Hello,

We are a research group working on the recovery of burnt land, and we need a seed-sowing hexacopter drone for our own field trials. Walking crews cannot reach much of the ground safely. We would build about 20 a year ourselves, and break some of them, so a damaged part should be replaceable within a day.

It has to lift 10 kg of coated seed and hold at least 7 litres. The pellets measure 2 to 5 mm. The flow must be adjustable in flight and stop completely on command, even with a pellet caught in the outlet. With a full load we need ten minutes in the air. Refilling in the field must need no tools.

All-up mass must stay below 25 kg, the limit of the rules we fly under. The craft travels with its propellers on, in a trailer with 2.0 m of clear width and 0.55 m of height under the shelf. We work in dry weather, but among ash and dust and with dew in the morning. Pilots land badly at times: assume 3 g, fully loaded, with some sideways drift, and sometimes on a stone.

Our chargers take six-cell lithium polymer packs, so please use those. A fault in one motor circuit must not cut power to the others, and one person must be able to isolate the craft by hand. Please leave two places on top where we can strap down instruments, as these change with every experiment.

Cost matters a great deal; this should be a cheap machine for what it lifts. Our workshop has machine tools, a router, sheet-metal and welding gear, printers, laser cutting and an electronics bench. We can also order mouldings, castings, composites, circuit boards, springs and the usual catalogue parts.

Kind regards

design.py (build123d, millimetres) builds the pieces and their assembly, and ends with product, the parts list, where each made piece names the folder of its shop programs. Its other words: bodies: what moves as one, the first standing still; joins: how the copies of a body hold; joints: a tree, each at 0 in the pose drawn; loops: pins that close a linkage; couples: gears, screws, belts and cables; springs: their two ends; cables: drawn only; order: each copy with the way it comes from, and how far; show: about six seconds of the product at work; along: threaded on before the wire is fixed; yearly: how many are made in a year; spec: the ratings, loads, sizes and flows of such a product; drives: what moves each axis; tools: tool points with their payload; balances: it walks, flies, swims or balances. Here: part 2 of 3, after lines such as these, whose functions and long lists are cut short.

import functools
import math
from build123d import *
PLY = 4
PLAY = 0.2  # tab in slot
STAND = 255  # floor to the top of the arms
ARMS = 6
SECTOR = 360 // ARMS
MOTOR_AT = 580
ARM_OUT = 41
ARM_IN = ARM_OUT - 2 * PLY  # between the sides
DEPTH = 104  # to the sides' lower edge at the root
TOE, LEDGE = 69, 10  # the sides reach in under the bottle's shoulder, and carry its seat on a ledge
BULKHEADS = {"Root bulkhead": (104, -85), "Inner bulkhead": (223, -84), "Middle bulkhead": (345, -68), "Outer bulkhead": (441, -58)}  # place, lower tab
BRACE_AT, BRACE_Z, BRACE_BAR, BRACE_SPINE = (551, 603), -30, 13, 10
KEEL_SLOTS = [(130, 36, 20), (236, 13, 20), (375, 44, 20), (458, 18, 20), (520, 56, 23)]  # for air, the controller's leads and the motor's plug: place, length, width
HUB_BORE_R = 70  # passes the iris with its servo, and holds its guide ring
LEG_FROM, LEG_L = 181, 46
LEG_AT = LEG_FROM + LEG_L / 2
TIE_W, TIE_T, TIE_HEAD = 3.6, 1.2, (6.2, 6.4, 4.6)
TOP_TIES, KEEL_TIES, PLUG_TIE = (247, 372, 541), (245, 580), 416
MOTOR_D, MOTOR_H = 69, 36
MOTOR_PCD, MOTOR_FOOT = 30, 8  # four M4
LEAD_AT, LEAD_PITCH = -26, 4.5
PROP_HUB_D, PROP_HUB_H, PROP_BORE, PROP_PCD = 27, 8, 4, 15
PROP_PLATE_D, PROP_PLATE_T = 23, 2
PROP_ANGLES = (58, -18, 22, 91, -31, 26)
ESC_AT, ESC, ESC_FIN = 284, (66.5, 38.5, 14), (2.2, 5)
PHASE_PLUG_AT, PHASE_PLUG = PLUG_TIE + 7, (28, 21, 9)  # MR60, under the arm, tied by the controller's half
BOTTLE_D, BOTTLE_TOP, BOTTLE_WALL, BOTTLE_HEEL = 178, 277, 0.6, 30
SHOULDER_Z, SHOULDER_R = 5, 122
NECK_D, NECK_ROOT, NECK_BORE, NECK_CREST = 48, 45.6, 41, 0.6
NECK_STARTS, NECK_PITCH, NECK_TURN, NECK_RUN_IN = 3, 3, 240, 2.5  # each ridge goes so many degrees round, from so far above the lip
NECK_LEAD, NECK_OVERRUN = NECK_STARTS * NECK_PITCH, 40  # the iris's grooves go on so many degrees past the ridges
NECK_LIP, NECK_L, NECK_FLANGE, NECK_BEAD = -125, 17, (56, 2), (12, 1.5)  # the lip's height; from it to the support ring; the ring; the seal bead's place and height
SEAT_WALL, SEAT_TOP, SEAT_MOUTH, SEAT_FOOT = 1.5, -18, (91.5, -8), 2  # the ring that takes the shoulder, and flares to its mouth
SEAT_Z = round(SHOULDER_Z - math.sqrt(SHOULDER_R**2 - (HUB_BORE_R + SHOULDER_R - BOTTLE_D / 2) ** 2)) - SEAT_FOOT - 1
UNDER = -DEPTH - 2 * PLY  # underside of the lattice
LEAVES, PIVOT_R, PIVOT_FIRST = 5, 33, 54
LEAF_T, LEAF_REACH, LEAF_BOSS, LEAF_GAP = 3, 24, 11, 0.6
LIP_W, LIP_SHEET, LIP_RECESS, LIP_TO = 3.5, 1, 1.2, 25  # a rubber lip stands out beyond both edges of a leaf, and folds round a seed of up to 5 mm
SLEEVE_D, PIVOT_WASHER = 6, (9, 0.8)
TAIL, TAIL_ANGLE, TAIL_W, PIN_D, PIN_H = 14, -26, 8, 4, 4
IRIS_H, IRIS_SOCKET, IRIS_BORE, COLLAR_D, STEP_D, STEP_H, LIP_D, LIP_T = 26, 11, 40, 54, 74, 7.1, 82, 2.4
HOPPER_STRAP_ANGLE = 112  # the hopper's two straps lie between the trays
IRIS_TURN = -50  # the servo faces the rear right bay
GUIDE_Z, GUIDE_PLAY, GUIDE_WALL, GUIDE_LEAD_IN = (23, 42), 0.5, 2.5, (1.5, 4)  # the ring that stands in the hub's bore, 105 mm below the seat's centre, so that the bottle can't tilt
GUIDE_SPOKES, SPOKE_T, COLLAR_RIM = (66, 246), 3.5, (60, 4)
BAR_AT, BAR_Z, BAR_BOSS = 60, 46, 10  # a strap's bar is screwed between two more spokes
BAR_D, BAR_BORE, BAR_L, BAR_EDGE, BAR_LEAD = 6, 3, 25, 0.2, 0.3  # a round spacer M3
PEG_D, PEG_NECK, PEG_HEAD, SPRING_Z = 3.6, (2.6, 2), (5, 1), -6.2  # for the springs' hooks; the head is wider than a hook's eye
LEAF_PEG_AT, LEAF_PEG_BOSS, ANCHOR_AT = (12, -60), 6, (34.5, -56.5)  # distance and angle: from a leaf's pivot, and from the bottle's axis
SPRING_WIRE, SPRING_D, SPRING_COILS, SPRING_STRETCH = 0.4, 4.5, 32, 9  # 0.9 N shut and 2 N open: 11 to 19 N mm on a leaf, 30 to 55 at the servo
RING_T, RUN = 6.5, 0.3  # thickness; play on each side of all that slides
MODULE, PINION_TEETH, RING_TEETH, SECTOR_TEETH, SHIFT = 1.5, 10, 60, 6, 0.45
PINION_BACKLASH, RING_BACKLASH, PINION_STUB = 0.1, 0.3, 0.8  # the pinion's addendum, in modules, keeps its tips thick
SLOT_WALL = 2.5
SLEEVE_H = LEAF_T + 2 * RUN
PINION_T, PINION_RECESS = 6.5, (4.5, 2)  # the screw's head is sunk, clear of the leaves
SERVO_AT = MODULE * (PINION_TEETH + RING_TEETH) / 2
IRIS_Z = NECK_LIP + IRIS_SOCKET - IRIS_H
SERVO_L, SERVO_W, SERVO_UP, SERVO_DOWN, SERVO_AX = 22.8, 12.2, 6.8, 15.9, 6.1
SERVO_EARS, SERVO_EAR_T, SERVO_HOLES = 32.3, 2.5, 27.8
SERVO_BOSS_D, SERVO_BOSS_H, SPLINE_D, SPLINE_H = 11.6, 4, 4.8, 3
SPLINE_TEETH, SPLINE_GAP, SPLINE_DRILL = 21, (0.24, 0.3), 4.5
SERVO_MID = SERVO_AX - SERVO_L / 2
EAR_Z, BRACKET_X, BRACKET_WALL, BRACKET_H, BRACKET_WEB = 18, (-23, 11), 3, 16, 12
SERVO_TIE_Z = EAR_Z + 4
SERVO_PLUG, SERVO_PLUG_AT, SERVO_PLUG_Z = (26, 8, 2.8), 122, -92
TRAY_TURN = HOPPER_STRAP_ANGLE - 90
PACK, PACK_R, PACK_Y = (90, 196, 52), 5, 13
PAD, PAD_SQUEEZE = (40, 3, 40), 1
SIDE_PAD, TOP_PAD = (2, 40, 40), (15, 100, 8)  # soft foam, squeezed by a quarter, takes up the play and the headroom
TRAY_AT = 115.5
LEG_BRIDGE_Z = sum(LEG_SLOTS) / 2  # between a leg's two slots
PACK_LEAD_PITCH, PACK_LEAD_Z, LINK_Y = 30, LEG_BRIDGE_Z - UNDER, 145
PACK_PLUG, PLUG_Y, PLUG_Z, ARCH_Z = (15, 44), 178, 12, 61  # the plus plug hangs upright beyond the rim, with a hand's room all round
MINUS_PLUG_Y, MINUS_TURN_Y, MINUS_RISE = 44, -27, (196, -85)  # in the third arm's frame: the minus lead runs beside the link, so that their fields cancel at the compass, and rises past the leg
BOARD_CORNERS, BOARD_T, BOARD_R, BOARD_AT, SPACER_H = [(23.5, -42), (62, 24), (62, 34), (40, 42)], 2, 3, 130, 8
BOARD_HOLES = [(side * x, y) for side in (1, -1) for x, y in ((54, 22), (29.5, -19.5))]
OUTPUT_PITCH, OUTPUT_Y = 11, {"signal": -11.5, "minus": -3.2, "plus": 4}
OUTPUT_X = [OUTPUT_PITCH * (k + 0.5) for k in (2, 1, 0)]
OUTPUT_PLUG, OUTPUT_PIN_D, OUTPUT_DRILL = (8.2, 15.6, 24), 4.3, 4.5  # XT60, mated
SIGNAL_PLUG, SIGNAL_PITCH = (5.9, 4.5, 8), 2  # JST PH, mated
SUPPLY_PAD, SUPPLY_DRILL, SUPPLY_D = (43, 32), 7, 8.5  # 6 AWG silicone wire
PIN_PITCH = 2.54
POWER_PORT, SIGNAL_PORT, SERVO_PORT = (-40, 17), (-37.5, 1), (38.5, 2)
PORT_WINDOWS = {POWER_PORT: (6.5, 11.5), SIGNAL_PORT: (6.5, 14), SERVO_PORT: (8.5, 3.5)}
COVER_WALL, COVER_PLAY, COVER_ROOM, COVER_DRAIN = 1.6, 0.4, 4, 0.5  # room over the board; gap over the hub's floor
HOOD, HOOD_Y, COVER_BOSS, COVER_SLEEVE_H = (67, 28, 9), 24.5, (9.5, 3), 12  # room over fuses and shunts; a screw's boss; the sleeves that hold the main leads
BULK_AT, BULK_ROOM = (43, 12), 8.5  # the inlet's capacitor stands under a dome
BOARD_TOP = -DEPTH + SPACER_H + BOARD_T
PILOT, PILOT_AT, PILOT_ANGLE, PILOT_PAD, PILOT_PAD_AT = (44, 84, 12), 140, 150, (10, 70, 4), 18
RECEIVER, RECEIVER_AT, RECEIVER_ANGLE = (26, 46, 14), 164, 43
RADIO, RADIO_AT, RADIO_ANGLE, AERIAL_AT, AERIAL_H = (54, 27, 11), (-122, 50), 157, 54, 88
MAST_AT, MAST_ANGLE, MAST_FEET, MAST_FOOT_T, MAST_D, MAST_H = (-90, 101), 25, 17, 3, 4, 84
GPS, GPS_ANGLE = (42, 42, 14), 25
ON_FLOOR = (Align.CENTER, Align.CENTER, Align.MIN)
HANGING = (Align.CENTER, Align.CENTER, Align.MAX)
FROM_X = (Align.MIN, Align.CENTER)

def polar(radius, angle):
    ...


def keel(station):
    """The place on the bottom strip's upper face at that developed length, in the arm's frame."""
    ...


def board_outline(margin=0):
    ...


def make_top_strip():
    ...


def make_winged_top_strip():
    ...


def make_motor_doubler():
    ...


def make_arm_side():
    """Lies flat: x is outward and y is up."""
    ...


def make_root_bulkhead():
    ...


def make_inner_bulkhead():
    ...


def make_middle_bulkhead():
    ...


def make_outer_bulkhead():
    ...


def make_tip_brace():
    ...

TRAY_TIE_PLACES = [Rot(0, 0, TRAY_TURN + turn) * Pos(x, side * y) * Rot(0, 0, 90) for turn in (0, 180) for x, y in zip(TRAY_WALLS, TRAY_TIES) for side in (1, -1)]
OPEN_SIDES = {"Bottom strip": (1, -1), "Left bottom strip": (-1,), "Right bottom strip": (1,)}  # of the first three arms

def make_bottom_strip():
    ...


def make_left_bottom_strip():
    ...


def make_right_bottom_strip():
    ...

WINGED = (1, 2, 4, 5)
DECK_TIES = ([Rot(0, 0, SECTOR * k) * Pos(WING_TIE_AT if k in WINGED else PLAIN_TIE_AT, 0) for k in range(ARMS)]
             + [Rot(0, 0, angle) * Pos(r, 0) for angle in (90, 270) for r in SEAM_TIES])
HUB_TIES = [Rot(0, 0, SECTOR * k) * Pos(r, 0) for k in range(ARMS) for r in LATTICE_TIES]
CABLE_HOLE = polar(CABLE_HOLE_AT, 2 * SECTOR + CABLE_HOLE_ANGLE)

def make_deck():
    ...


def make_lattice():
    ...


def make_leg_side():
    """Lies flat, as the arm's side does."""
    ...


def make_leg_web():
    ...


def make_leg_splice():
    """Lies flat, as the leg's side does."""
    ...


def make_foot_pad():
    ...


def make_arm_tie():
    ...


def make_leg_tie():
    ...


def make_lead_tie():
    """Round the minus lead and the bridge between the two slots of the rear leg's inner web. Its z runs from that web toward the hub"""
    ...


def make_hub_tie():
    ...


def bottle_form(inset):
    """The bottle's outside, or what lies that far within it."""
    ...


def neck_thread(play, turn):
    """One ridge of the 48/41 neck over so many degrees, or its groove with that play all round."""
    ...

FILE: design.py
def make_bottle():
    ridge = neck_thread(0, NECK_TURN)
    with BuildPart() as bottle:
        add(bottle_form(0))
        with Locations((0, 0, NECK_LIP)):
            Cylinder(NECK_ROOT / 2, NECK_L, align=ON_FLOOR)
        with Locations((0, 0, NECK_LIP + NECK_BEAD[0])):
            Cylinder(NECK_D / 2, NECK_BEAD[1], align=ON_FLOOR)
        with Locations((0, 0, NECK_LIP + NECK_RUN_IN)):
            with PolarLocations(0, NECK_STARTS):
                add(ridge)
        with Locations((0, 0, NECK_LIP + NECK_L)):
            Cylinder(NECK_FLANGE[0] / 2, NECK_FLANGE[1], align=ON_FLOOR)
        add(bottle_form(BOTTLE_WALL), mode=Mode.SUBTRACT)
    return bottle.part


def make_bottle_seat():
    """Takes the bottle's shoulder all round, and leads the iris to the bore"""
    shoulder = lambda z, out=0: (BOTTLE_D / 2 - SHOULDER_R + math.sqrt((SHOULDER_R + out) ** 2 - (z - SHOULDER_Z) ** 2), z)
    throat = (HUB_BORE_R, SHOULDER_Z - math.sqrt(SHOULDER_R**2 - (HUB_BORE_R + SHOULDER_R - BOTTLE_D / 2) ** 2))
    foot, rim = SEAT_Z + SEAT_FOOT, TOE + LEDGE - 1
    with BuildPart() as seat:
        with BuildSketch(Plane.XZ):
            with BuildLine():
                RadiusArc(throat, shoulder(SEAT_TOP), -SHOULDER_R)
                Polyline(shoulder(SEAT_TOP), SEAT_MOUTH, Vector(SEAT_MOUTH) + Vector(SEAT_WALL, 0), shoulder(SEAT_TOP, SEAT_WALL))
                RadiusArc(shoulder(SEAT_TOP, SEAT_WALL), shoulder(foot + LEDGE, SEAT_WALL), SHOULDER_R + SEAT_WALL)
                Polyline(shoulder(foot + LEDGE, SEAT_WALL), (rim, foot), (rim, SEAT_Z), (HUB_BORE_R, SEAT_Z), throat)
            make_face()
        revolve(axis=Axis.Z)
    return seat.part


def make_seed():
    with BuildPart() as seed:
        add(bottle_form(BOTTLE_WALL + 0.1))
    return seed.part


# ---------------------------------------------------------------- iris

PIVOTS = [PIVOT_FIRST + 360 / LEAVES * k for k in range(LEAVES)]
PIN = Vector(PIVOT_R, 0) + polar(TAIL, TAIL_ANGLE)  # of a shut leaf whose pivot lies on x
PIN_ANGLE = math.degrees(math.atan2(PIN.Y, PIN.X))
EAR_SCREW = Vector(SERVO_MID - SERVO_HOLES / 2, SERVO_AT)
EAR_PILOT_D, EAR_PILOT_DEPTH = 1.7, 9
LEAF_PEG, ANCHOR = Vector(PIVOT_R, 0) + polar(*LEAF_PEG_AT), polar(*ANCHOR_AT)  # of the same leaf, and on the body
SPRING_WAY = (LEAF_PEG - ANCHOR).normalized()
SPRING_L = round((LEAF_PEG - ANCHOR).length - PEG_D, 1)  # from peg to peg


def tooth(teeth, shift, backlash, height=1):
    """One involute tooth on the x axis, 20 degrees, from just under its root."""
    pitch, angle = MODULE * teeth / 2, math.radians(20)
    base, root, tip = pitch * math.cos(angle), pitch - MODULE * (1.25 - shift), pitch + MODULE * (height + shift)
    involute = lambda a: math.tan(a) - a
    half = lambda r: math.degrees((MODULE * (math.pi / 2 + 2 * shift * math.tan(angle)) - backlash) / 2 / pitch + involute(angle) - involute(math.acos(min(base / r, 1))))
    start = max(base, root - 0.3)
    radii = [start + (tip - start) * (k / 4) ** 1.5 for k in range(5)]
    with BuildSketch(mode=Mode.PRIVATE) as shape:
        with BuildLine():
            for side in (1, -1):
                Spline([polar(r, side * half(r)) for r in radii])
            Line(polar(tip, half(tip)), polar(tip, -half(tip)))
            Polyline(polar(start, half(start)), polar(root - 0.6, half(start)), polar(root - 0.6, -half(start)), polar(start, -half(start)))
        make_face()
    return shape.sketch


def guide_spoke(*head):
    """The side view of a spoke, which stands on the lip and the collar; head: its corners above the guide ring's foot."""
    rim, low = HUB_BORE_R - GUIDE_PLAY - GUIDE_WALL + 0.5, GUIDE_Z[0]
    with BuildSketch(mode=Mode.PRIVATE) as shape:
        Polygon((NECK_D / 2 + 1, STEP_H + 1), (LIP_D / 2 - 3, STEP_H + 1), (rim - 2, low), *head, (COLLAR_RIM[0] / 2 - 3, IRIS_H), (NECK_D / 2 + 1, IRIS_H), align=None)
    return shape.sketch


def iris_guide():
    """The ring that stands in the hub's bore. It is open between each pair of cheeks, where a strap passes."""
    out, (low, high), (narrow, short) = HUB_BORE_R - GUIDE_PLAY, GUIDE_Z, GUIDE_LEAD_IN
    inner, straps = out - GUIDE_WALL, HOPPER_STRAP_ANGLE - IRIS_TURN
    cheek_end = math.sqrt(inner**2 - (BAR_L / 2) ** 2) + 0.5
    with BuildPart(mode=Mode.PRIVATE) as cheeks:
        with BuildSketch(Plane.XZ.offset(BAR_L / 2), Plane.XZ.offset(-BAR_L / 2 - SPOKE_T)):
            add(guide_spoke((cheek_end, low), (cheek_end, high), (BAR_AT, BAR_Z + BAR_BOSS / 2 - 1)))
            with Locations((BAR_AT, BAR_Z)):
                Circle(BAR_BOSS / 2)
                Circle(3.4 / 2, mode=Mode.SUBTRACT)  # M3 clearance
        extrude(amount=SPOKE_T)
    with BuildPart(mode=Mode.PRIVATE) as guide:
        with BuildSketch(Plane.XZ):
            Polygon((inner, low), (out - narrow, low), (out, low + short), (out, high - short), (out - narrow, high), (inner, high), align=None)
        revolve(axis=Axis.Z)
        Box(2 * HUB_BORE_R, BAR_L, 2 * high, align=ON_FLOOR, rotation=(0, 0, straps), mode=Mode.SUBTRACT)
        with PolarLocations(0, 2, straps):
            add(cheeks.part)
        with BuildSketch(*[Plane.XZ.rotated((0, 0, angle)) for angle in GUIDE_SPOKES]):
            add(guide_spoke((inner + 0.5, low), (inner + 0.5, high - short)))
        extrude(amount=SPOKE_T / 2, both=True)
    return guide.part


def spring_peg(drop):
    """Hangs from z = 0, with a neck for a spring's hook so far below, and a head under the spring."""
    neck, (top, bottom) = PEG_NECK[0] / 2, (-drop + way * PEG_NECK[1] / 2 for way in (1, -1))
    head, under = PEG_HEAD[0] / 2, -drop - SPRING_D / 2 - PLAY
    with BuildPart(mode=Mode.PRIVATE) as peg:
        with BuildSketch(Plane.XZ):
            Polygon((0, 0), (0, under - PEG_HEAD[1]), (head, under - PEG_HEAD[1]), (head, under), (PEG_D / 2, under), (PEG_D / 2, bottom), (neck, bottom), (neck, top), (PEG_D / 2, top), (PEG_D / 2, 0), align=None)
        revolve(axis=Axis.Z)
    return peg.part


def make_iris_body():
    near, (left, right) = SERVO_AT - SERVO_W / 2, BRACKET_X
    bore, floor, lip = NECK_ROOT / 2 + RUN, IRIS_H - IRIS_SOCKET, STEP_H + LIP_T
    groove, guide, peg = neck_thread(RUN, 180), iris_guide(), spring_peg(-SPRING_Z)
    rim, rim_z = COLLAR_RIM[0] / 2, IRIS_H - COLLAR_RIM[1]
    with BuildPart() as body:
        with BuildSketch(Plane.XZ):
            Polygon((IRIS_BORE / 2, 0), (STEP_D / 2 - 0.5, 0), (STEP_D / 2, 0.5), (STEP_D / 2, STEP_H), (LIP_D / 2, STEP_H), (LIP_D / 2, lip), (COLLAR_D / 2, lip),
                    (COLLAR_D / 2, rim_z), (rim, rim_z), (rim, IRIS_H), (bore + 1.2, IRIS_H), (bore, IRIS_H - 1.2), (bore, floor), (IRIS_BORE / 2, floor), align=None)
        revolve(axis=Axis.Z)
        for turn in range(-NECK_OVERRUN, 360, 180):  # takes the 48/41 neck as its cap does, and seats on the lip
            with Locations(Rot(0, 0, turn) * Pos(0, 0, floor + NECK_RUN_IN + NECK_LEAD * turn / 360)):
                with PolarLocations(0, NECK_STARTS):
                    add(groove, mode=Mode.SUBTRACT)
        add(guide)
        with BuildSketch(Plane.XY.offset(EAR_Z)):  # servo bracket
            with Locations((left, near - BRACKET_WALL)):
                Rectangle(right - left, SERVO_W + BRACKET_WALL, align=(Align.MIN, Align.MIN))
            with Locations((SERVO_MID, SERVO_AT)):
                Rectangle(SERVO_L + 2 * RUN, SERVO_W, mode=Mode.SUBTRACT)
        extrude(amount=BRACKET_H)
        with Locations((right, SERVO_AT, EAR_Z + BRACKET_H)):
            Box(SERVO_W, SERVO_W, BRACKET_H / 2, align=HANGING, mode=Mode.SUBTRACT)  # way for the servo's lead
        with Locations((right - BRACKET_WEB / 2, COLLAR_D / 2 - 2, lip)):
            Box(BRACKET_WEB, near - COLLAR_D / 2 + 1, IRIS_H - lip, align=(Align.CENTER, Align.MIN, Align.MIN))
        with Locations((right - BRACKET_WEB / 2, near - BRACKET_WALL - TIE_T, SERVO_TIE_Z)):
            Box(BRACKET_WEB, 2 * TIE_T, TIE_W + 1, mode=Mode.SUBTRACT)  # way for the servo's tie
        with PolarLocations(PIVOT_R, LEAVES, PIVOT_FIRST):
            Cylinder(SLEEVE_D / 2, SLEEVE_H, align=HANGING)  # the leaves turn on these, so the nuts can be tight
        chamfer(body.edges().group_by(Axis.Z)[0], 0.3)
        with PolarLocations(ANCHOR_AT[0], LEAVES, PIVOT_FIRST + ANCHOR_AT[1]):
            add(peg)
        with Locations((0, 0, STEP_H + LIP_T)):
            with PolarLocations(PIVOT_R, LEAVES, PIVOT_FIRST):
                Cylinder(3.3 / 2, STEP_H + LIP_T + SLEEVE_H, align=HANGING, mode=Mode.SUBTRACT)  # M3 clearance
        with Locations(EAR_SCREW + Vector(0, 0, EAR_Z)):
            Cylinder(EAR_PILOT_D / 2, EAR_PILOT_DEPTH, align=ON_FLOOR, mode=Mode.SUBTRACT)
    return body.part


def make_iris_ring():
    step = 360 / RING_TEETH
    with BuildPart() as ring:
        with BuildSketch():
            Circle(MODULE * (RING_TEETH / 2 - 1.25 - SHIFT))
            with PolarLocations(0, LEAVES, PIVOT_FIRST + PIN_ANGLE):
                SlotCenterPoint((PIN.length, 0), (PIVOT_R + TAIL, 0), PIN_D + 2 * RUN + 2 * SLOT_WALL)  # a lobe for each slot
            with Locations([Rot(0, 0, 90 + (1.5 - k) * step) for k in range(SECTOR_TEETH)]):
                add(tooth(RING_TEETH, -SHIFT, RING_BACKLASH))
            Circle(STEP_D / 2 + RUN, mode=Mode.SUBTRACT)
            with PolarLocations((PIN.length + PIVOT_R + TAIL) / 2, LEAVES, PIVOT_FIRST + PIN_ANGLE):
                SlotCenterToCenter(PIVOT_R + TAIL - PIN.length + 2 * RUN, PIN_D + 2 * RUN, mode=Mode.SUBTRACT)
        extrude(amount=RING_T)
        chamfer(ring.edges().filter_by(GeomType.CIRCLE).filter_by(lambda e: abs(e.radius - STEP_D / 2 - RUN) < 0.01), 0.4)
    return ring.part


def leaf_blade(inset):
    """Shut, with the bottle's axis at the origin. Both edges have the radius of the pivots' spacing, so each tip slides along the next leaf."""
    pivot = Vector(PIVOT_R, 0)
    span = polar(PIVOT_R, 360 / LEAVES) - pivot
    convex, concave = -span, (-span).rotate(Axis.Z, -360 / LEAVES)
    with BuildSketch(mode=Mode.PRIVATE) as blade:
        Polygon((0, 0), polar(LEAF_REACH + 3, -62), polar(LEAF_REACH + 3, -35), pivot + polar(LEAF_BOSS / 2, -90), pivot + polar(LEAF_BOSS / 2, 90), polar(LEAF_REACH, 45), align=None)
        with Locations(convex):
            Circle(span.length - LEAF_GAP / 2 - inset, mode=Mode.INTERSECT)
        with Locations(concave):
            Circle(span.length + LEAF_GAP / 2 + inset, mode=Mode.SUBTRACT)
    return blade.sketch


def make_iris_leaf():
    pivot, blade, peg = Vector(PIVOT_R, 0), leaf_blade(LIP_W), spring_peg(-SPRING_Z - RUN - LEAF_T)
    with BuildPart() as leaf:
        with BuildSketch():
            add(blade)
            with Locations(pivot):
                Circle(LEAF_BOSS / 2)
            SlotCenterPoint((pivot + PIN) / 2, PIN, TAIL_W)
            SlotCenterPoint((pivot + LEAF_PEG) / 2, LEAF_PEG, LEAF_PEG_BOSS)
            with Locations(pivot):
                Circle(SLEEVE_D / 2 + RUN, mode=Mode.SUBTRACT)
        extrude(amount=LEAF_T)
        with Locations((0, 0, LEAF_T)):
            Box(2 * LIP_TO, 2 * PIVOT_R, LIP_RECESS, align=HANGING, mode=Mode.SUBTRACT)  # the lip lies here, clear of the body
        with Locations(PIN + Vector(0, 0, LEAF_T)):
            Cylinder(PIN_D / 2, PIN_H, align=ON_FLOOR)
        chamfer(leaf.edges().group_by(Axis.Z)[-1], 0.4)
        with Locations(LEAF_PEG):
            add(peg)
    return leaf.part


def make_leaf_lip():
    blade = leaf_blade(0)
    with BuildPart() as lip:  # natural rubber, 40 Shore A
        with BuildSketch():
            add(blade)
            Rectangle(2 * LIP_TO, 2 * PIVOT_R, mode=Mode.INTERSECT)
        extrude(amount=LIP_SHEET)
    return lip.part


def make_leaf_spring():
    with BuildPart() as spring:
        Cylinder(SPRING_D / 2, SPRING_L, align=ON_FLOOR)
        Hole(SPRING_D / 2 - SPRING_WIRE)
    return spring.part


def make_pinion():
    with BuildPart() as pinion:
        with BuildSketch():
            Circle(MODULE * (PINION_TEETH / 2 - 1.25 + SHIFT))
            with PolarLocations(0, PINION_TEETH, 90):
                add(tooth(PINION_TEETH, SHIFT, PINION_BACKLASH, PINION_STUB))
        extrude(amount=PINION_T)
        Hole(1.25)  # M2 clearance
        Cylinder(PINION_RECESS[0] / 2, PINION_RECESS[1], align=ON_FLOOR, mode=Mode.SUBTRACT)
        with BuildSketch(Plane.XY.offset(PINION_T)):  # drilled, and drawn with the grooves that the servo's spline cuts as it is pushed on
            Circle(SPLINE_D / 2)
            with PolarLocations(SPLINE_DRILL / 2, SPLINE_TEETH):
                Rectangle(1, SPLINE_GAP[1], align=FROM_X, mode=Mode.SUBTRACT)
        extrude(amount=RUN - SPLINE_H, mode=Mode.SUBTRACT)
    return pinion.part


def make_servo_case():
    with BuildPart() as case:
        with Locations((SERVO_MID, 0, (SERVO_UP - SERVO_DOWN) / 2)):
            Box(SERVO_L, SERVO_W, SERVO_UP + SERVO_DOWN)
        fillet(case.edges().filter_by(Axis.Z), 0.6)
        with BuildSketch():
            with Locations((SERVO_MID, 0)):
                RectangleRounded(SERVO_EARS, SERVO_W, 1)
                with GridLocations(SERVO_HOLES, 0, 2, 1):
                    Circle(1.15, mode=Mode.SUBTRACT)
        extrude(amount=SERVO_EAR_T)
        with Locations((0, 0, SERVO_UP)):
            Cylinder(SERVO_BOSS_D / 2, SERVO_BOSS_H, align=ON_FLOOR)
            with Locations((-SERVO_BOSS_D / 2 - 0.8, 0)):
                Cylinder(2.8, SERVO_BOSS_H, align=ON_FLOOR)
        with Locations((0, 0, SERVO_UP + SERVO_BOSS_H)):
            Hole(SPLINE_D / 2 + 0.2, 2)
    return case.part


def make_servo_output():
    with BuildPart() as output:
        with Locations((0, 0, SERVO_UP + SERVO_BOSS_H - 2)):
            Cylinder(SPLINE_D / 2, SPLINE_H + 2, align=ON_FLOOR)
        with Locations((0, 0, SERVO_UP + SERVO_BOSS_H + SPLINE_H)):
            with PolarLocations(SPLINE_D / 2, SPLINE_TEETH):
                Box(2 * SPLINE_GAP[0], SPLINE_GAP[1], SPLINE_H, align=HANGING, mode=Mode.SUBTRACT)
            Hole(1, SPLINE_H + 1)
    return output.part


# ---------------------------------------------------------------- supply and avionics


def make_battery():
    with BuildPart() as pack:
        Box(*PACK, align=ON_FLOOR)
        fillet(pack.edges(), PACK_R)
    return pack.part


def make_battery_pad():
    with BuildPart() as pad:
        Box(*PAD, align=(Align.CENTER, Align.MIN, Align.CENTER))
    return pad.part


def make_side_pad():
    with BuildPart() as pad:
        Box(*SIDE_PAD)
    return pad.part


def make_top_pad():
    with BuildPart() as pad:
        Box(*TOP_PAD, align=HANGING)
    return pad.part


def make_battery_plug():
    with BuildPart() as plug:  # a mated pair along x
        Cylinder(PACK_PLUG[0] / 2, PACK_PLUG[1], rotation=(0, 90, 0))
        chamfer(plug.edges().filter_by(GeomType.CIRCLE), 1.5)
        Torus(PACK_PLUG[0] / 2, 0.6, rotation=(0, 90, 0), mode=Mode.SUBTRACT)
    return plug.part


def make_controller_plug():
    with BuildPart() as plug:  # a mated pair: the socket stands on the board, and the plug pulls out upward
        Box(*OUTPUT_PLUG, align=ON_FLOOR)
        chamfer(plug.edges().filter_by(Axis.Z).group_by(Axis.Y)[0], 2.5)  # keyed side
        with BuildSketch(Plane.XY.offset(2 * OUTPUT_PLUG[2] / 3)):
            Rectangle(*OUTPUT_PLUG[:2])
            Rectangle(OUTPUT_PLUG[0] - 2, OUTPUT_PLUG[1] - 2, mode=Mode.SUBTRACT)
        extrude(amount=-0.5, mode=Mode.SUBTRACT)
        with GridLocations(0, OUTPUT_Y["plus"] - OUTPUT_Y["minus"], 1, 2):
            Cylinder(OUTPUT_PIN_D / 2, BOARD_T + 1, align=HANGING)
    return plug.part


def make_signal_plug():
    with BuildPart() as plug:  # a mated pair
        Box(*SIGNAL_PLUG, align=ON_FLOOR)
        with Locations((0, SIGNAL_PLUG[1] / 2, SIGNAL_PLUG[2])):
            Box(SIGNAL_PITCH, 1, SIGNAL_PLUG[2] / 2, align=HANGING, mode=Mode.SUBTRACT)  # keyed side
    return plug.part


def make_servo_plug():
    with BuildPart() as plug:  # a mated pair
        Box(*SERVO_PLUG, align=ON_FLOOR)
        chamfer(plug.edges().filter_by(Axis.X).group_by(Axis.Z)[-1], 0.5)  # keyed side
    return plug.part


OUTPUT_COLUMNS = [side * x for side in (1, -1) for x in OUTPUT_X]
SUPPLY_PADS = [(side * SUPPLY_PAD[0], SUPPLY_PAD[1]) for side in (1, -1)]


def make_distribution_board():
    outline = board_outline()
    with BuildPart() as board:
        with BuildSketch():
            add(outline)
            with Locations(BOARD_HOLES):
                Circle(3.2 / 2, mode=Mode.SUBTRACT)
            with Locations([(x, OUTPUT_Y[pole]) for x in OUTPUT_COLUMNS for pole in ("plus", "minus")]):
                Circle(OUTPUT_DRILL / 2, mode=Mode.SUBTRACT)
            with Locations(SUPPLY_PADS):
                Circle(SUPPLY_DRILL / 2, mode=Mode.SUBTRACT)
        extrude(amount=BOARD_T)
    return board.part


def make_board_cover():
    """z = 0 is the board's upper face. The skirt goes down to the hub's floor, and each window is filled by its socket"""
    outside, inside = board_outline(COVER_PLAY + COVER_WALL), board_outline(COVER_PLAY)
    foot, top = COVER_DRAIN - SPACER_H - BOARD_T, COVER_ROOM + COVER_WALL
    with BuildPart() as cover:
        with BuildSketch(Plane.XY.offset(foot)):
            add(outside)
        extrude(amount=top - foot)
        chamfer(cover.edges().group_by(Axis.Z)[-1], 0.8)
        with BuildSketch():
            with Locations((0, HOOD_Y)):
                RectangleRounded(HOOD[0] + 2 * COVER_WALL, HOOD[1] + 2 * COVER_WALL, COVER_WALL)
            with Locations(BULK_AT):
                Circle(BULK_ROOM / 2 + COVER_WALL)
        extrude(amount=HOOD[2] + COVER_WALL)
        with Locations(SUPPLY_PADS):
            Cylinder(SUPPLY_D / 2 + COVER_WALL, COVER_SLEEVE_H, align=ON_FLOOR)
        with BuildSketch(Plane.XY.offset(foot)):
            add(inside)
        extrude(amount=COVER_ROOM - foot, mode=Mode.SUBTRACT)
        with Locations((0, HOOD_Y)):
            Box(*HOOD, align=ON_FLOOR, mode=Mode.SUBTRACT)
        with Locations(BULK_AT):
            Cylinder(BULK_ROOM / 2, HOOD[2], align=ON_FLOOR, mode=Mode.SUBTRACT)
        with Locations(BOARD_HOLES):
            Cylinder(COVER_BOSS[0] / 2, top, align=ON_FLOOR)
        with Locations([(x, y, top) for x, y in BOARD_HOLES]):
            CounterBoreHole(3.4 / 2, 6.5 / 2, top - COVER_BOSS[1], top)  # M3
        with BuildSketch():
            with Locations([(x, (OUTPUT_Y["plus"] + OUTPUT_Y["minus"]) / 2) for x in OUTPUT_COLUMNS]):
                Rectangle(OUTPUT_PLUG[0] + 2 * RUN, OUTPUT_PLUG[1] + 2 * RUN)
            with Locations([(x, OUTPUT_Y["signal"]) for x in OUTPUT_COLUMNS]):
                Rectangle(SIGNAL_PLUG[0] + 2 * RUN, SIGNAL_PLUG[1] + 2 * RUN)
            for port, window in PORT_WINDOWS.items():
                with Locations(port):
                    Rectangle(*window)
            with Locations(SUPPLY_PADS):
                Circle((SUPPLY_D + PLAY) / 2)
        extrude(amount=COVER_SLEEVE_H, mode=Mode.SUBTRACT)
    return cover.part


def make_board_spacer():
    with BuildPart() as spacer:
        with BuildSketch():
            RegularPolygon(5.5 / 2, 6, major_radius=False)
            Circle(1.5, mode=Mode.SUBTRACT)
        extrude(amount=SPACER_H)
    return spacer.part


PILOT_PORTS = {"power": (7, -30), "outputs": (7, -14), "receiver": (15, -22), "satellite": (-3, -22), "telemetry": (-3, -6)}


def make_flight_controller():
    with BuildPart() as case:
        Box(*PILOT, align=ON_FLOOR)
        fillet(case.edges().filter_by(Axis.Z), 4)
        chamfer(case.edges().group_by(Axis.Z)[-1], 1)
        with BuildSketch(Plane.XY.offset(PILOT[2])):
            with Locations([(x, side * y) for x, y in PILOT_PORTS.values() for side in (1, -1) if side > 0 or y < -10]):
                Rectangle(4.5, 11)  # JST GH sockets
        extrude(amount=-1, mode=Mode.SUBTRACT)
    return case.part


def make_damping_pad():
    with BuildPart() as pad:
        Box(*PILOT_PAD, align=ON_FLOOR)
    return pad.part


def make_control_receiver():
    with BuildPart() as case:
        Box(*RECEIVER, align=ON_FLOOR)
        fillet(case.edges().filter_by(Axis.Z), 2)
        with Locations((0, RECEIVER[1] / 2 - 7, RECEIVER[2])):
            Box(RECEIVER[0] - 5, 8, 1, align=HANGING, mode=Mode.SUBTRACT)  # servo and bus sockets
    return case.part


def make_telemetry_radio():
    with BuildPart() as radio:
        Box(*RADIO, align=ON_FLOOR)
        fillet(radio.edges().filter_by(Axis.Z), 4)
        fillet(radio.edges().group_by(Axis.Z)[-1], 2)
    return radio.part


def make_telemetry_aerial():
    with BuildPart() as aerial:
        with BuildSketch(Plane.YZ.offset(RADIO[0] / 2)):
            with Locations((0, RADIO[2] / 2)):
                Circle(4.5)  # SMA plug and knuckle
        extrude(amount=AERIAL_AT - RADIO[0] / 2)
        with BuildSketch(Plane.XZ):
            Polygon((0, 0.5), (3.5, 0.5), (5, 2), (5, 24), (4, 28), (3.2, AERIAL_H - 1.5), (2, AERIAL_H), (0, AERIAL_H), align=None)
        whip = revolve(axis=Axis.Z, mode=Mode.PRIVATE)
        with Locations((AERIAL_AT, 0)):
            add(whip)
    return aerial.part


def make_mast_foot():
    with BuildPart() as foot:
        with BuildSketch():
            for angle in (0, 90):
                SlotCenterToCenter(2 * MAST_FEET, 9, rotation=angle)
            Circle(10)
            with PolarLocations(MAST_FEET, 4):
                Circle(1.6, mode=Mode.SUBTRACT)
        extrude(amount=MAST_FOOT_T)
        Cylinder(7, 11, align=ON_FLOOR)
        Cylinder(5, 22, align=ON_FLOOR)
        chamfer(foot.edges().group_by(Axis.Z)[-1], 1.5)
        with Locations((0, 0, 22)):
            Hole(MAST_D / 2, 18)
    return foot.part


def make_mast():
    with BuildPart() as mast:
        with Locations((0, 0, 4)):
            Cylinder(MAST_D / 2, MAST_H, align=ON_FLOOR)
    return mast.part


def make_satellite_receiver():
    with BuildPart() as case:
        Box(*GPS, align=ON_FLOOR)
        fillet(case.edges().filter_by(Axis.Z), 9)
        fillet(case.edges().group_by(Axis.Z)[-1], 6)
        Cylinder(MAST_D / 2, 4, align=ON_FLOOR, mode=Mode.SUBTRACT)
        with Locations((9, 0, GPS[2])):
            Cylinder(2.5, 0.5, align=ON_FLOOR)  # arming button
    return case.part


# ---------------------------------------------------------------- standard parts


def screw(d, length, head_d, head_h, key, button=False):
    with BuildPart() as part:
        Cylinder(head_d / 2, head_h, align=ON_FLOOR)
        if button:
            fillet(part.edges().group_by(Axis.Z)[-1], head_h * 0.8)
        else:
            chamfer(part.edges().group_by(Axis.Z)[-1], d / 10)
        Cylinder(d / 2, length, align=HANGING)
        chamfer(part.edges().group_by(Axis.Z)[0], d / 9)
        with BuildSketch(Plane.XY.offset(head_h)):
            RegularPolygon(key / 2, 6, major_radius=False)
        extrude(amount=-head_h * 0.55, mode=Mode.SUBTRACT)
    return part.part


def tapping_screw(d, length, head_d, head_h):
    with BuildPart() as part:
        with BuildSketch(Plane.XZ):
            Polygon((0, -length), (d / 10, -length), (d / 2, 0.8 * d - length), (d / 2, 0), (head_d / 2, 0), (head_d / 2, 0.58 * head_h), (head_d / 3, head_h), (0, head_h), align=None)
        revolve(axis=Axis.Z)
        with BuildSketch(Plane.XY.offset(head_h)):
            Rectangle(d, d / 4)
            Rectangle(d / 4, d)
        extrude(amount=-head_h / 2, mode=Mode.SUBTRACT)
    return part.part


def make_motor_screw():
    return screw(4, 16, 7, 4, 3)


def make_propeller_screw():
    return screw(3, 16, 5.7, 1.65, 2, button=True)


def make_pivot_screw():
    return screw(3, 20, 5.5, 3, 2.5)


def make_pinion_screw():
    return screw(2, 5, 3.8, 2, 1.5)


def make_button_screw():
    return screw(3, 8, 5.7, 1.65, 2, button=True)


def make_mast_screw():
    return tapping_screw(2.9, 13, 5.5, 2.4)


def make_servo_screw():
    return tapping_screw(2.2, 9.5, 4.2, 1.8)


def make_motor_washer():
    with BuildPart() as washer:
        Cylinder(4.5, 0.8, align=ON_FLOOR)
        Hole(2.15)
    return washer.part


def make_pivot_washer():
    with BuildPart() as washer:
        Cylinder(PIVOT_WASHER[0] / 2, PIVOT_WASHER[1], align=ON_FLOOR)
        Hole(1.6)
    return washer.part


def make_pivot_nut():
    with BuildPart() as nut:
        with BuildSketch():
            RegularPolygon(5.5 / 2, 6, major_radius=False)
        extrude(amount=2.4)
        Cylinder(2.6, 4, align=ON_FLOOR)
        chamfer(nut.edges().group_by(Axis.Z)[-1], 0.4)
        Hole(1.5)
    return nut.part


# ---------------------------------------------------------------- places

TOP = Pos(0, 0, STAND)
FLIP = Rot(180, 0, 0)
ARM = [TOP * Rot(0, 0, SECTOR * k) for k in range(ARMS)]
LEGGED = (0, 2, 4)
SIDES = [Pos(0, y, 0) * Rot(90, 0, 0) for y in (-ARM_IN / 2, ARM_OUT / 2)]
ACROSS = lambda x: Plane.YZ.offset(x - PLY / 2).location
MOTOR = [arm * Pos(MOTOR_AT, 0, 0) for arm in ARM]
ROTOR = [Pos(motor.position) * Rot(0, 0, angle) for motor, angle in zip(MOTOR, PROP_ANGLES)]
MOTOR_BOLTS = [motor * Pos(polar(MOTOR_PCD / 2, 45 + 90 * n)) * Pos(0, 0, -2 * PLY) * FLIP for motor in MOTOR for n in range(4)]
PROP_BOLTS = [rotor * Pos(polar(PROP_PCD / 2, 45 + 90 * n)) * Pos(0, 0, MOTOR_H + PROP_HUB_H + PROP_PLATE_T) for rotor in ROTOR for n in range(4)]
ARM_TIES = [(k, place) for k in range(ARMS) for place in [*[Pos(x, 0, -PLY) * FLIP for x in TOP_TIES[k in WINGED:]], *[keel(station) for station in KEEL_TIES]]]
IRIS = TOP * Pos(0, 0, IRIS_Z) * Rot(0, 0, IRIS_TURN)
SERVO = IRIS * Pos(0, SERVO_AT, EAR_Z) * FLIP
HOPPER = TOP * Rot(0, 0, IRIS_TURN)
HOPPER_STRAPS = [TOP * Rot(0, 0, TRAY_TURN + turn) for turn in (0, 180)]
STRAP_BARS = [place * Pos(0, BAR_AT, IRIS_Z + BAR_Z) * Rot(0, 90, 0) for place in HOPPER_STRAPS]
STRAP_SCREWS = [bar * end * Pos(0, 0, BAR_L / 2 + SPOKE_T) for bar in STRAP_BARS for end in (Pos(), FLIP)]
LEAF = [IRIS * Rot(0, 0, angle) for angle in PIVOTS]
SPRINGS = [place * Plane((ANCHOR + LEAF_PEG - SPRING_WAY * SPRING_L) / 2 + Vector(0, 0, SPRING_Z), (0, 0, 1), SPRING_WAY).location for place in LEAF]
SERVO_PLUG_PLACE = TOP * Rot(0, 0, SECTOR / 2) * Pos(SERVO_PLUG_AT, 0, SERVO_PLUG_Z)
BELLY = TOP * Rot(0, 0, TRAY_TURN) * Pos(0, 0, UNDER)
TRAYS = (1, -1)  # right and left; the left one has the same pieces, turned over
TRAY_PLATE = lambda side, z: BELLY * Pos(0, 0, z) * Rot(0, 90 - 90 * side, 0) * Pos(0, 0, -PLY / 2)
PILOT_PLACE = TOP * Rot(0, 0, PILOT_ANGLE) * Pos(PILOT_AT, 0, PILOT_PAD[2] - DEPTH)
RECEIVER_PLACE = TOP * Rot(0, 0, RECEIVER_ANGLE) * Pos(RECEIVER_AT, 0, -DEPTH)
RADIO_PLACE = TOP * Pos(*RADIO_AT, PLY) * Rot(0, 0, RADIO_ANGLE)
MAST = TOP * Pos(*MAST_AT, PLY) * Rot(0, 0, MAST_ANGLE)
GPS_PLACE = TOP * Pos(*MAST_AT, PLY + MAST_H) * Rot(0, 0, GPS_ANGLE)

BOARD_PLACE = TOP * Pos(0, BOARD_AT, BOARD_TOP - BOARD_T)
OUTPUTS = [BOARD_PLACE * Pos(x, 0, BOARD_T) for x in OUTPUT_COLUMNS]
ESC_PLACE = keel(ESC_AT)
PHASE_PLUG_PLACE = keel(PHASE_PLUG_AT) * Pos(0, 0, -PLY - PHASE_PLUG[2] / 2)
LEG_BRIDGE = ARM[2] * Pos(LEG_FROM, 0, LEG_BRIDGE_Z)
MINUS_RUN = LEG_BRIDGE * Pos(-SUPPLY_D / 2, 0, 0)
SUPPLY_PLUGS = [BELLY * Pos(TRAY_AT + PACK_LEAD_PITCH / 2, PLUG_Y, PLUG_Z) * Rot(0, -90, 0), MINUS_RUN * Pos(0, MINUS_PLUG_Y, 0) * Rot(0, 0, -90)]
LINK_PLUG = BELLY * Pos(0, LINK_Y, PACK_LEAD_Z)


# ---------------------------------------------------------------- wiring

POWER_D, PHASE_D, SIGNAL_D, BUS_D = 4.2, 3.4, 1.8, 3  # 12 and 14 AWG silicone wire; pulse and its return; sleeved bus lead
CORE_D, CORE_PITCH = 1.3, 1.5  # the servo's lead
RING_LANES = {"signal": 118.5, "minus": 124.5, "plus": 130.5}  # distance from the bottle's axis where they cross an arm
RING_LEVELS = (-45, -38, -31)  # to the first, second and third arm on each side
WIRE_PITCH, SLOPE_AT, RUN_Z, DROP_BACK, ESC_LEAD = 6, (163, 196), -89.5, 17, -PLY - 10.5


def lead(d, finish, corners):
    """A cable along straight runs, with bends of three diameters and a little more."""
    corners, through = [Vector(c) for c in corners], []
    mark = lambda spot, way: through.append(["frame", [round(v, 2) for v in spot], [round(v, 4) for v in way.normalized()]])
    mark(corners[0], corners[1] - corners[0])
    for before, corner, after in zip(corners, corners[1:], corners[2:]):
        into, out = (corner - before).normalized(), (after - corner).normalized()
        radius, half = 3.1 * d, math.radians(into.get_angle(out)) / 2
        if half > 0.005:
            start = corner - into * radius * math.tan(half)
            if (start - Vector(through[-1][1])).dot(into) > 0.5:
                mark(start, into)
            if half > 0.3:
                mark(corner + (out - into).normalized() * radius * (1 / math.cos(half) - 1), into + out)
            mark(corner + out * radius * math.tan(half), out)
    if (corners[-1] - Vector(through[-1][1])).length < 0.5:
        through.pop()
    mark(corners[-1], corners[-1] - corners[-2])
    return {"d": d, "finish": finish, "through": through}


def at(place, *spot):
    return (place * Pos(*spot)).position


def controller_leads():
    """From the plugs on the board up to the ring round the bottle, out along the arm, and down to the controller."""
    for side, arms in ((1, (1, 0, 5)), (-1, (2, 3, 4))):
        for n, (k, z) in enumerate(zip(arms, RING_LEVELS)):
            for lane, (kind, d, finish) in zip((-1, 0, 1), (("signal", SIGNAL_D, "white rubber"), ("minus", POWER_D, "black rubber"), ("plus", POWER_D, "red rubber"))):
                pad, x, y = (side * OUTPUT_X[n], OUTPUT_Y[kind]), RING_LANES[kind], side * lane * WIRE_PITCH
                plug = SIGNAL_PLUG if kind == "signal" else OUTPUT_PLUG
                corners = [at(BOARD_PLACE, *pad, BOARD_T + plug[2]), at(BOARD_PLACE, *pad, BOARD_T + z - BOARD_TOP)]
                if n:
                    corners.append(at(ARM[arms[0]], x, side * ARM_OUT / 2, z))
                for passed, reached in zip(arms[:n], arms[1:]):
                    corners += [at(ARM[passed], x, -side * x * math.tan(math.radians(SECTOR / 4)), z), at(ARM[reached], x, side * x * math.tan(math.radians(SECTOR / 4)), z)]
                drop, inlet = (at(ESC_PLACE, -ESC[0] / 2 - back, y, ESC_LEAD) for back in (DROP_BACK, 0))
                corners += [at(ARM[k], *spot) for spot in ((x if n else x + 10, y, z), (SLOPE_AT[0], y, z), (SLOPE_AT[1], y, RUN_Z), (drop.X, y, RUN_Z), drop, inlet)]
                yield lead(d, finish, corners)


def phase_leads():
    """From the controller along the arm's underside to the plug, then up through the arm to the motor."""
    slot, length, _ = KEEL_SLOTS[-1]
    for arm in ARM:
        for y in (-LEAD_PITCH, 0, LEAD_PITCH):
            out = [at(ESC_PLACE, ESC[0] / 2 + x, y, -PLY - PHASE_PLUG[2] / 2) for x in (0, 20)]
            plug = [at(PHASE_PLUG_PLACE, x, y, 0) for x in (-PHASE_PLUG[0], -PHASE_PLUG[0] / 2, PHASE_PLUG[0] / 2, slot - length / 2 + 4 - PHASE_PLUG_AT)]
            yield lead(PHASE_D, "black rubber", [at(arm, spot) for spot in out + plug[:2]])
            rise = [(TOP_TIES[2] - 10, y, -20), (MOTOR_AT + LEAD_AT, y, -20), (MOTOR_AT + LEAD_AT, y, 0)]
            yield lead(PHASE_D, "black rubber", [at(arm, spot) for spot in plug[2:] + rise])


def supply_leads():
    """The right pack's plus rises to its plug; the left pack's minus runs beside the link, and is tied to the rear leg. The board's two leads arch over the hub's rim; the link puts the packs in series."""
    end, half, arch = PACK_Y + PACK[1] / 2, PACK_PLUG[1] / 2, UNDER + ARCH_Z
    over = lambda spot: Vector(spot.X, spot.Y, STAND + arch)
    for side, pad, plug, finish, link in zip(TRAYS, SUPPLY_PADS, SUPPLY_PLUGS, ("red rubber", "black rubber"), ("black rubber", "red rubber")):
        outer, inner = (side * (TRAY_AT + way * PACK_LEAD_PITCH / 2) for way in (1, -1))
        start, joint = at(BELLY, outer, end, PACK_LEAD_Z), at(BOARD_PLACE, *pad, BOARD_T)
        bend = Axis(start, Plane(BELLY).y_dir).intersect(Plane(plug.position, z_dir=Plane(plug).y_dir))
        run = [at(plug, half, 0, 0)] + ([at(MINUS_RUN, 0, MINUS_TURN_Y, 0), at(ARM[2], *MINUS_RISE, LEG_BRIDGE_Z)] if side < 0 else [])
        yield lead(SUPPLY_D, finish, [start, bend, at(plug, -half, 0, 0)])
        yield lead(SUPPLY_D, finish, [*run, over(run[-1]), over(joint), joint])
        yield lead(SUPPLY_D, link, [at(BELLY, inner, end, PACK_LEAD_Z), at(BELLY, inner, LINK_Y, PACK_LEAD_Z), at(LINK_PLUG, side * half, 0, 0)])


def servo_leads():
    """From the servo up into the bay, to the plug that is parted when the hopper comes out, and through the second arm to the board."""
    level, low = -58, SERVO_PLUG_Z + SERVO_PLUG[2] / 2
    for n, colour in zip((-1, 0, 1), ("orange", "red", "brown")):
        side, out = n * PIN_PITCH, [at(SERVO, SERVO_AX + x, -n * CORE_PITCH, 4 - SERVO_DOWN) for x in (0, 10)]
        plug = [at(SERVO_PLUG_PLACE, x, -side, SERVO_PLUG[2] / 2) for x in (-SERVO_PLUG[0], -SERVO_PLUG[0] / 2, SERVO_PLUG[0] / 2, SERVO_PLUG[0] / 2 + 8)]
        yield lead(CORE_D, f"{colour} plastic", [*out, Vector(out[1].X, out[1].Y, STAND + low - side), *plug[:2]])
        socket = at(BOARD_PLACE, SERVO_PORT[0] + side, SERVO_PORT[1], BOARD_T)
        z = STAND + level - side
        turns = [plug[3], *[at(ARM[1], RING_LANES["minus"] - 2, y, 0) for y in (-ARM_OUT / 2 - 2, ARM_OUT / 2 + 2)], socket]
        yield lead(CORE_D, f"{colour} plastic", [*plug[2:], *[Vector(spot.X, spot.Y, z) for spot in turns], socket])


def signal_leads():
    port = lambda name, z=PILOT[2] - 1: at(PILOT_PLACE, *PILOT_PORTS[name], z)
    level = lambda spot, z: Vector(spot.X, spot.Y, STAND + z)
    cross = lambda k, x, z: [at(ARM[k], x, y, z) for y in (-ARM_OUT / 2 - 2, ARM_OUT / 2 + 2)]
    for name, socket, aside, x, z in (("power", POWER_PORT, (0, 0), 150, -35), ("outputs", SIGNAL_PORT, (-2, 6), 142, -29)):
        start = at(BOARD_PLACE, *socket, BOARD_T)
        rise = [level(start, -76), level(start + Vector(aside), -60), level(start + Vector(aside), z)]
        yield lead(BUS_D, "black rubber", [start, *rise, *cross(2, x, z), level(port(name), z), port(name)])
    start, z = at(RECEIVER_PLACE, 0, RECEIVER[1] / 2 - 7, RECEIVER[2] - 1), -25.5
    yield lead(SIGNAL_D, "black rubber", [start, level(start, z), *cross(1, 160, z), *cross(2, 160, z), level(port("receiver"), z), port("receiver")])
    under, hole = at(GPS_PLACE, -6, 0, 0), CABLE_HOLE + Vector(1, 1.5)
    yield lead(BUS_D, "black rubber", [under, level(under, 36), level(hole, 16), level(hole, -60), level(port("satellite"), -60), port("satellite")])
    hole = CABLE_HOLE - Vector(1, 1.5)
    side = at(RADIO_PLACE, (RADIO_PLACE.inverse() * Pos(hole)).position.X, -RADIO[1] / 2, RADIO[2] / 2)
    yield lead(SIGNAL_D, "black rubber", [side, level(hole, PLY + RADIO[2] / 2), level(hole, -70), level(port("telemetry"), -70), port("telemetry")])


# ---------------------------------------------------------------- joins and order

TOP_STRIPS = ["Top strip-1", "Winged top strip-1", "Winged top strip-2", "Top strip-2", "Winged top strip-3", "Winged top strip-4"]
BOTTOM_STRIPS = ["Bottom strip-1", "Left bottom strip-1", "Right bottom strip-1", "Bottom strip-2", "Left bottom strip-2", "Right bottom strip-2"]
PROPELLERS = [f"{'CW' if k % 2 else 'CCW'} propeller-{k // 2 + 1}" for k in range(ARMS)]
UP, DOWN = [0, 0, 1], [0, 0, -1]


def named(piece, count, group=0):
    """The names of that many copies; group picks those of one arm or leg."""
    return [f"{piece}-{group * count + n + 1}" for n in range(count)]


BOARD_PARTS = [*named("Controller plug", ARMS), *named("Signal plug", ARMS)]


def arm_way(k, x, y):
    return [round(v, 6) for v in Vector(x, y).rotate(Axis.Z, SECTOR * k)]


def tray_way(x, y):
    return [round(v, 6) for v in Vector(x, y).rotate(Axis.Z, TRAY_TURN)]


def cross_pieces(k):
    return [f"{name}-{k + 1}" for name in (*BULKHEADS, "Tip brace")]


def arm_ties(k):
    return [(f"Arm tie-{n + 1}", (BOTTOM_STRIPS if place.position.Z < -PLY - 1 else TOP_STRIPS)[k]) for n, (arm, place) in enumerate(ARM_TIES) if arm == k]


def joins():
    for k, (top, bottom) in enumerate(zip(TOP_STRIPS, BOTTOM_STRIPS)):
        yield from ([piece, side, "glue"] for side in named("Arm side", 2, k) for piece in (top, bottom, *cross_pieces(k)))
        yield from ([a, b, "glue"] for a, b in ((f"Motor doubler-{k + 1}", top), ("Deck-1", top), ("Lattice-1", bottom)))
        yield from ([f"Plug tie-{k + 1}", piece, "tie"] for piece in (f"Phase plug-{k + 1}", bottom, named("Arm side", 2, k)[0]))
        yield from (["Bottle seat-1", side, "glue"] for side in named("Arm side", 2, k))
        yield from ([tie, piece, "tie"] for tie, strip in arm_ties(k) for piece in (strip, named("Arm side", 2, k)[0]))
        yield from ([tie, piece, "tie"] for tie in named("Controller tie", 2, k) for piece in (f"Speed controller-{k + 1}", bottom))
        yield from ([tie, piece, "tie"] for tie in named("Lattice tie", 2, k) for piece in ("Lattice-1", bottom))
        yield [f"Deck tie-{k + 1}", top, "tie"]
    yield from ([tie, "Deck-1", "tie"] for tie in named("Deck tie", len(DECK_TIES)))
    for n, k in enumerate(LEGGED):
        yield from ([piece, side, "glue"] for side in named("Leg side", 2, n) for piece in (*named("Leg web", 2, n), f"Foot pad-{n + 1}", BOTTOM_STRIPS[k]))
        for splice, *sides in zip(named("Leg splice", 2, n), named("Leg side", 2, n), named("Arm side", 2, k)):
            yield from ([splice, side, "glue"] for side in sides)
        yield from ([f"Leg tie-{n + 1}", piece, "tie"] for piece in (named("Leg side", 2, n)[0], named("Arm side", 2, k)[0]))
    for n in range(len(TRAYS)):
        floor, skid, inner, outer, end = (f"{piece}-{n + 1}" for piece in ("Tray floor", "Tray skid", "Inner tray side", "Outer tray side", "Tray end"))
        yield from ([wall, piece, "glue"] for wall in (inner, outer, end) for piece in (floor, skid, "Lattice-1"))
        yield from ([skid, floor, "glue"], [end, inner, "glue"])
        yield from ([tie, piece, "tie"] for tie, wall in zip(named("Tray tie", 4, n), (inner, inner, outer, outer)) for piece in (wall, "Lattice-1"))
        yield from ([f"Battery strap-{n + 1}", wall, "tie"] for wall in (inner, outer))  # closed by hook and loop
        yield [f"Battery pad-{n + 1}", end, "glue"]  # this and the next four are adhesive tape
        yield from ([pad, piece, "glue"] for pad, piece in zip((*named("Side pad", 2, n), f"Top pad-{n + 1}"), (inner, outer, "Lattice-1")))
    yield from ([tape, "Lattice-1", "glue"] for tape in named("Hook tape", 2))
    yield from ([pad, piece, "glue"] for pad in named("Damping pad", 2) for piece in ("Flight controller-1", BOTTOM_STRIPS[3]))
    yield from ([a, b, "glue"] for a, b in (("Control receiver-1", BOTTOM_STRIPS[1]), ("Telemetry radio-1", "Deck-1")))
    yield from ([part, "Distribution board-1", "solder"] for part in BOARD_PARTS)
    yield ["Lead tie-1", named("Leg web", 2, 1)[0], "tie"]
    yield ["Servo tie-1", "Iris body-1", "tie"]
    yield from ([lip, leaf, "glue"] for lip, leaf in zip(named("Leaf lip", LEAVES), named("Iris leaf", LEAVES)))
    yield ["Bottle-1", "Bottle seat-1", "rests"]
    yield from ([strap, piece, "tie"] for strap, bar in zip(named("Hopper strap", 2), named("Strap bar", 2)) for piece in (bar, "Lattice-1"))  # drawn tight round the bore's edge and closed by hook and loop


def put(names, way, travel):
    return {"put": [names] if isinstance(names, str) else names, "from": way, "travel": travel}


def tied(names):
    return {"put": names, "in_place": "tied"}


def order():
    yield {"put": ["Lattice-1"]}
    for k, (top, bottom) in enumerate(zip(TOP_STRIPS, BOTTOM_STRIPS)):
        near, far = named("Arm side", 2, k)
        yield {"group": f"arm {k + 1}", "steps": [
            {"put": [near]}, put(cross_pieces(k), arm_way(k, 0, 1), 20), put(far, arm_way(k, 0, 1), 20), put(top, UP, 20), put(f"Motor doubler-{k + 1}", arm_way(k, 1, 0), 90),
            put(bottom, DOWN, 30), tied([tie for tie, strip in arm_ties(k)])]}
        yield put(f"@arm {k + 1}", UP, 130)
    yield from (put("Deck-1", UP, 30), tied(named("Deck tie", len(DECK_TIES))), tied(named("Lattice tie", len(HUB_TIES))), put("Bottle seat-1", UP, 80), put(named("Hook tape", 2) + named("Top pad", 2), DOWN, 20))
    for n, k in enumerate(LEGGED):
        near, far = named("Leg side", 2, n)
        across = [put(piece, arm_way(k, 0, 1), 40) for piece in (named("Leg splice", 2, n)[0], named("Leg web", 2, n), named("Leg splice", 2, n)[1], far)]
        yield {"group": f"leg {n + 1}", "steps": [{"put": [near]}, *across, put(f"Foot pad-{n + 1}", DOWN, 10)]}
        yield put(f"@leg {n + 1}", DOWN, 40)
    yield tied(named("Leg tie", len(LEGGED)))
    for k in range(ARMS):
        yield put([f"Motor {part}-{k + 1}" for part in ("base", "stator", "windings", "bell", "magnet ring")] + named("Motor bearing", 2, k), UP, 30)
    yield from (put(named("Motor washer", 4 * ARMS), DOWN, 70), put(named("Motor screw", 4 * ARMS), DOWN, 80))
    yield from (put(named("Speed controller", ARMS), DOWN, 30), tied(named("Controller tie", 2 * ARMS)))
    yield from (put(named("Phase plug", ARMS), DOWN, 30), tied(named("Plug tie", ARMS)))
    # The board is finished on the bench, with its spacers, its cover and its two main leads; it slides into the rear bay and is screwed from below. Later it comes off its spacers from above.
    yield {"group": "board", "steps": [{"put": ["Distribution board-1"]}, put(BOARD_PARTS, UP, 20), put("Board cover-1", UP, 40), put(named("Board spacer", 4), DOWN, 20), put(named("Board screw", 4), UP, 20)]}
    yield from ({"put": ["@board"], "path": [[0, 0, 6], [0, 170, 0]]}, put(named("Spacer screw", 4), DOWN, 15), tied(["Lead tie-1"]))
    for n, side in enumerate(TRAYS):
        yield {"group": f"tray {n + 1}", "steps": [
            {"put": [f"Tray floor-{n + 1}"]}, put(f"Tray skid-{n + 1}", DOWN, 10), put(f"Tray end-{n + 1}", tray_way(0, -1), 20), put(f"Inner tray side-{n + 1}", tray_way(-side, 0), 20),
            put(f"Outer tray side-{n + 1}", tray_way(side, 0), 20), put(f"Battery pad-{n + 1}", tray_way(0, 1), 20),
            *[put(pad, tray_way(way * side, 0), 20) for pad, way in zip(named("Side pad", 2, n), (1, -1))]]}
        yield put(f"@tray {n + 1}", DOWN, 20)
    yield tied(named("Tray tie", len(TRAY_TIE_PLACES)))
    outward = [round(v, 6) for v in polar(1, PILOT_ANGLE)]
    yield from (put(named("Damping pad", 2), outward, 90), put("Flight controller-1", outward, 90), put("Control receiver-1", UP, 30))
    yield from (put(["Telemetry radio-1", "Telemetry aerial-1"], UP, 30), put("Mast foot-1", UP, 30), put(named("Mast screw", 4), UP, 30), put("Mast-1", UP, 30), put("Satellite receiver-1", UP, 30))
    for n in range(LEAVES):
        yield {"group": f"leaf {n + 1}", "steps": [{"put": [f"Iris leaf-{n + 1}"]}, put(f"Leaf lip-{n + 1}", UP, 10)]}
    for n in range(len(HOPPER_STRAPS)):  # the loose bar is pushed through the strap's eye
        yield {"group": f"strap {n + 1}", "steps": [{"put": [f"Hopper strap-{n + 1}"]}, put(f"Strap bar-{n + 1}", tray_way(1, 0), 30)]}
    strap_screws = [put(screw, [round(v, 6) for v in Plane(place).z_dir], 15) for screw, place in zip(named("Strap screw", 4), STRAP_SCREWS)]
    yield {"group": "iris", "steps": [
        {"put": ["Iris body-1"]}, put(["Servo case-1", "Servo output-1"], DOWN, 40), put("Servo screw-1", DOWN, 30), tied(["Servo tie-1"]),
        put("Iris ring-1", DOWN, 20), put(named("Pivot screw", LEAVES), UP, 45), *[put(f"@leaf {n + 1}", DOWN, 20) for n in range(LEAVES)], put(named("Pivot washer", LEAVES), DOWN, 15), put(named("Pivot nut", LEAVES), DOWN, 15),
        put(named("Leaf spring", LEAVES), DOWN, 15), put("Pinion-1", DOWN, 15), put("Pinion screw-1", DOWN, 15), put("@strap 1", UP, 50), put("@strap 2", UP, 50), *strap_screws]}
    # At each refill the bottle is filled upright, and the shut iris is screwed on as its cap. Turned over, it is lowered into the seat, its straps are drawn tight under the lattice, and the servo is plugged in.
    yield {"group": "hopper", "steps": [{"put": ["Bottle-1"]}, {"put": ["Seed-1"], "in_place": "poured"},
                                        {"put": ["@iris"], "path": [[0, 0, -IRIS_SOCKET], [0, 0, -BAR_Z]], "lead": NECK_LEAD, "at": list(IRIS.position)}]}
    yield from (put("@hopper", UP, 170), put("Servo plug-1", UP, 20))
    # With the craft on its feet, each pack slides into its tray from the rear, and a strap is closed across the mouth.
    yield from (put(named("Battery", 2), tray_way(0, 1), 215), {"put": named("Battery strap", 2), "in_place": "threaded"}, put(named("Battery plug", 3), DOWN, 20))
    yield from (put(PROPELLERS, UP, 20), put(named("Propeller plate", ARMS), UP, 20), put(named("Propeller screw", 4 * ARMS), UP, 30))


def made(folder, material="plywood", finish="plywood", **more):
    return {"folder": folder, "material": material, "finish": finish, **more}


def bought(name, material, finish, grams, **more):
    return {"bought": name, "material": material, "finish": finish, "grams": grams, **more}


def tapped(d, pitch, spots, start, end):
    return [{"male": False, "d": d, "pitch": pitch, "from": [round(spot.X, 3), round(spot.Y, 3), start], "to": [round(spot.X, 3), round(spot.Y, 3), end]} for spot in spots]


PLYWOOD = ["Lattice", "Deck", "Top strip", "Winged top strip", "Arm side", *OPEN_SIDES, *BULKHEADS, "Tip brace", "Motor doubler", "Leg side", "Leg web", "Leg splice", "Tray floor", "Tray skid", "Inner tray side", "Outer tray side", "Tray end"]
OUTRUNNER = "brushless outrunner motor 6215, 170 KV, 44.4 V, 38 A, 80 N of thrust"
MICRO_SERVO = "digital micro servo 13 g, metal gears, 5 V, 0.23 N m"
TELEMETRY = "telemetry radio 433 MHz, 500 mW, 5 V, with aerial"
SATELLITE = "satellite receiver and compass 5 V, with arming button, buzzer and mast"
CROSS = lambda diameter: [polar(diameter / 2, 45 + 90 * n) for n in range(4)]


def copies(make, places):
    piece = make()
    return [place * piece for place in places]


if __name__ == "__main__":
    assembly = Compound(children=[
        TOP * Pos(0, 0, UNDER) * make_lattice(),  # Lattice-1
        TOP * make_deck(),  # Deck-1
        *copies(make_top_strip, [ARM[k] * Pos(0, 0, -PLY) for k in (0, 3)]),  # Top strip
        *copies(make_winged_top_strip, [ARM[k] * (Pos(0, 0, -PLY) if k in (1, 4) else FLIP) for k in WINGED]),  # Winged top strip
        *copies(make_arm_side, [arm * side for arm in ARM for side in SIDES]),  # Arm side
        *copies(make_bottom_strip, [ARM[0], ARM[3]]),  # Bottom strip
        *copies(make_left_bottom_strip, [ARM[1], ARM[4]]),  # Left bottom strip
        *copies(make_right_bottom_strip, [ARM[2], ARM[5]]),  # Right bottom strip
        *copies(make_root_bulkhead, [arm * ACROSS(BULKHEADS["Root bulkhead"][0]) for arm in ARM]),  # Root bulkhead
        *copies(make_inner_bulkhead, [arm * ACROSS(BULKHEADS["Inner bulkhead"][0]) for arm in ARM]),  # Inner bulkhead
        *copies(make_middle_bulkhead, [arm * ACROSS(BULKHEADS["Middle bulkhead"][0]) for arm in ARM]),  # Middle bulkhead
        *copies(make_outer_bulkhead, [arm * ACROSS(BULKHEADS["Outer bulkhead"][0]) for arm in ARM]),  # Outer bulkhead
        *copies(make_tip_brace, [motor * Pos(0, 0, BRACE_Z) for motor in MOTOR]),  # Tip brace
        *copies(make_motor_doubler, [motor * Pos(0, 0, -2 * PLY) for motor in MOTOR]),  # Motor doubler
        *copies(make_leg_side, [ARM[k] * side for k in LEGGED for side in SIDES]),  # Leg side
        *copies(make_leg_web, [ARM[k] * ACROSS(LEG_AT + way * (LEG_L - PLY) / 2) for k in LEGGED for way in (-1, 1)]),  # Leg web
        *copies(make_leg_splice, [ARM[k] * Pos(0, way * PLY, 0) * side for k in LEGGED for way, side in zip((1, -1), SIDES)]),  # Leg splice
        *copies(make_foot_pad, [ARM[k] * Pos(LEG_AT, 0, -STAND) for k in LEGGED]),  # Foot pad
        *copies(make_arm_tie, [ARM[k] * place for k, place in ARM_TIES]),  # Arm tie
        *copies(make_hub_tie, [TOP * place * Pos(0, 0, -PLY) * FLIP for place in DECK_TIES]),  # Deck tie
        *copies(make_hub_tie, [TOP * place * Pos(0, 0, -DEPTH) for place in HUB_TIES]),  # Lattice tie
        *copies(make_leg_tie, [ARM[k] * Pos(LEG_AT, 0, 0) for k in LEGGED]),  # Leg tie
        LEG_BRIDGE * Plane((0, 0, 0), (0, 1, 0), (-1, 0, 0)).location * make_lead_tie(),  # Lead tie-1
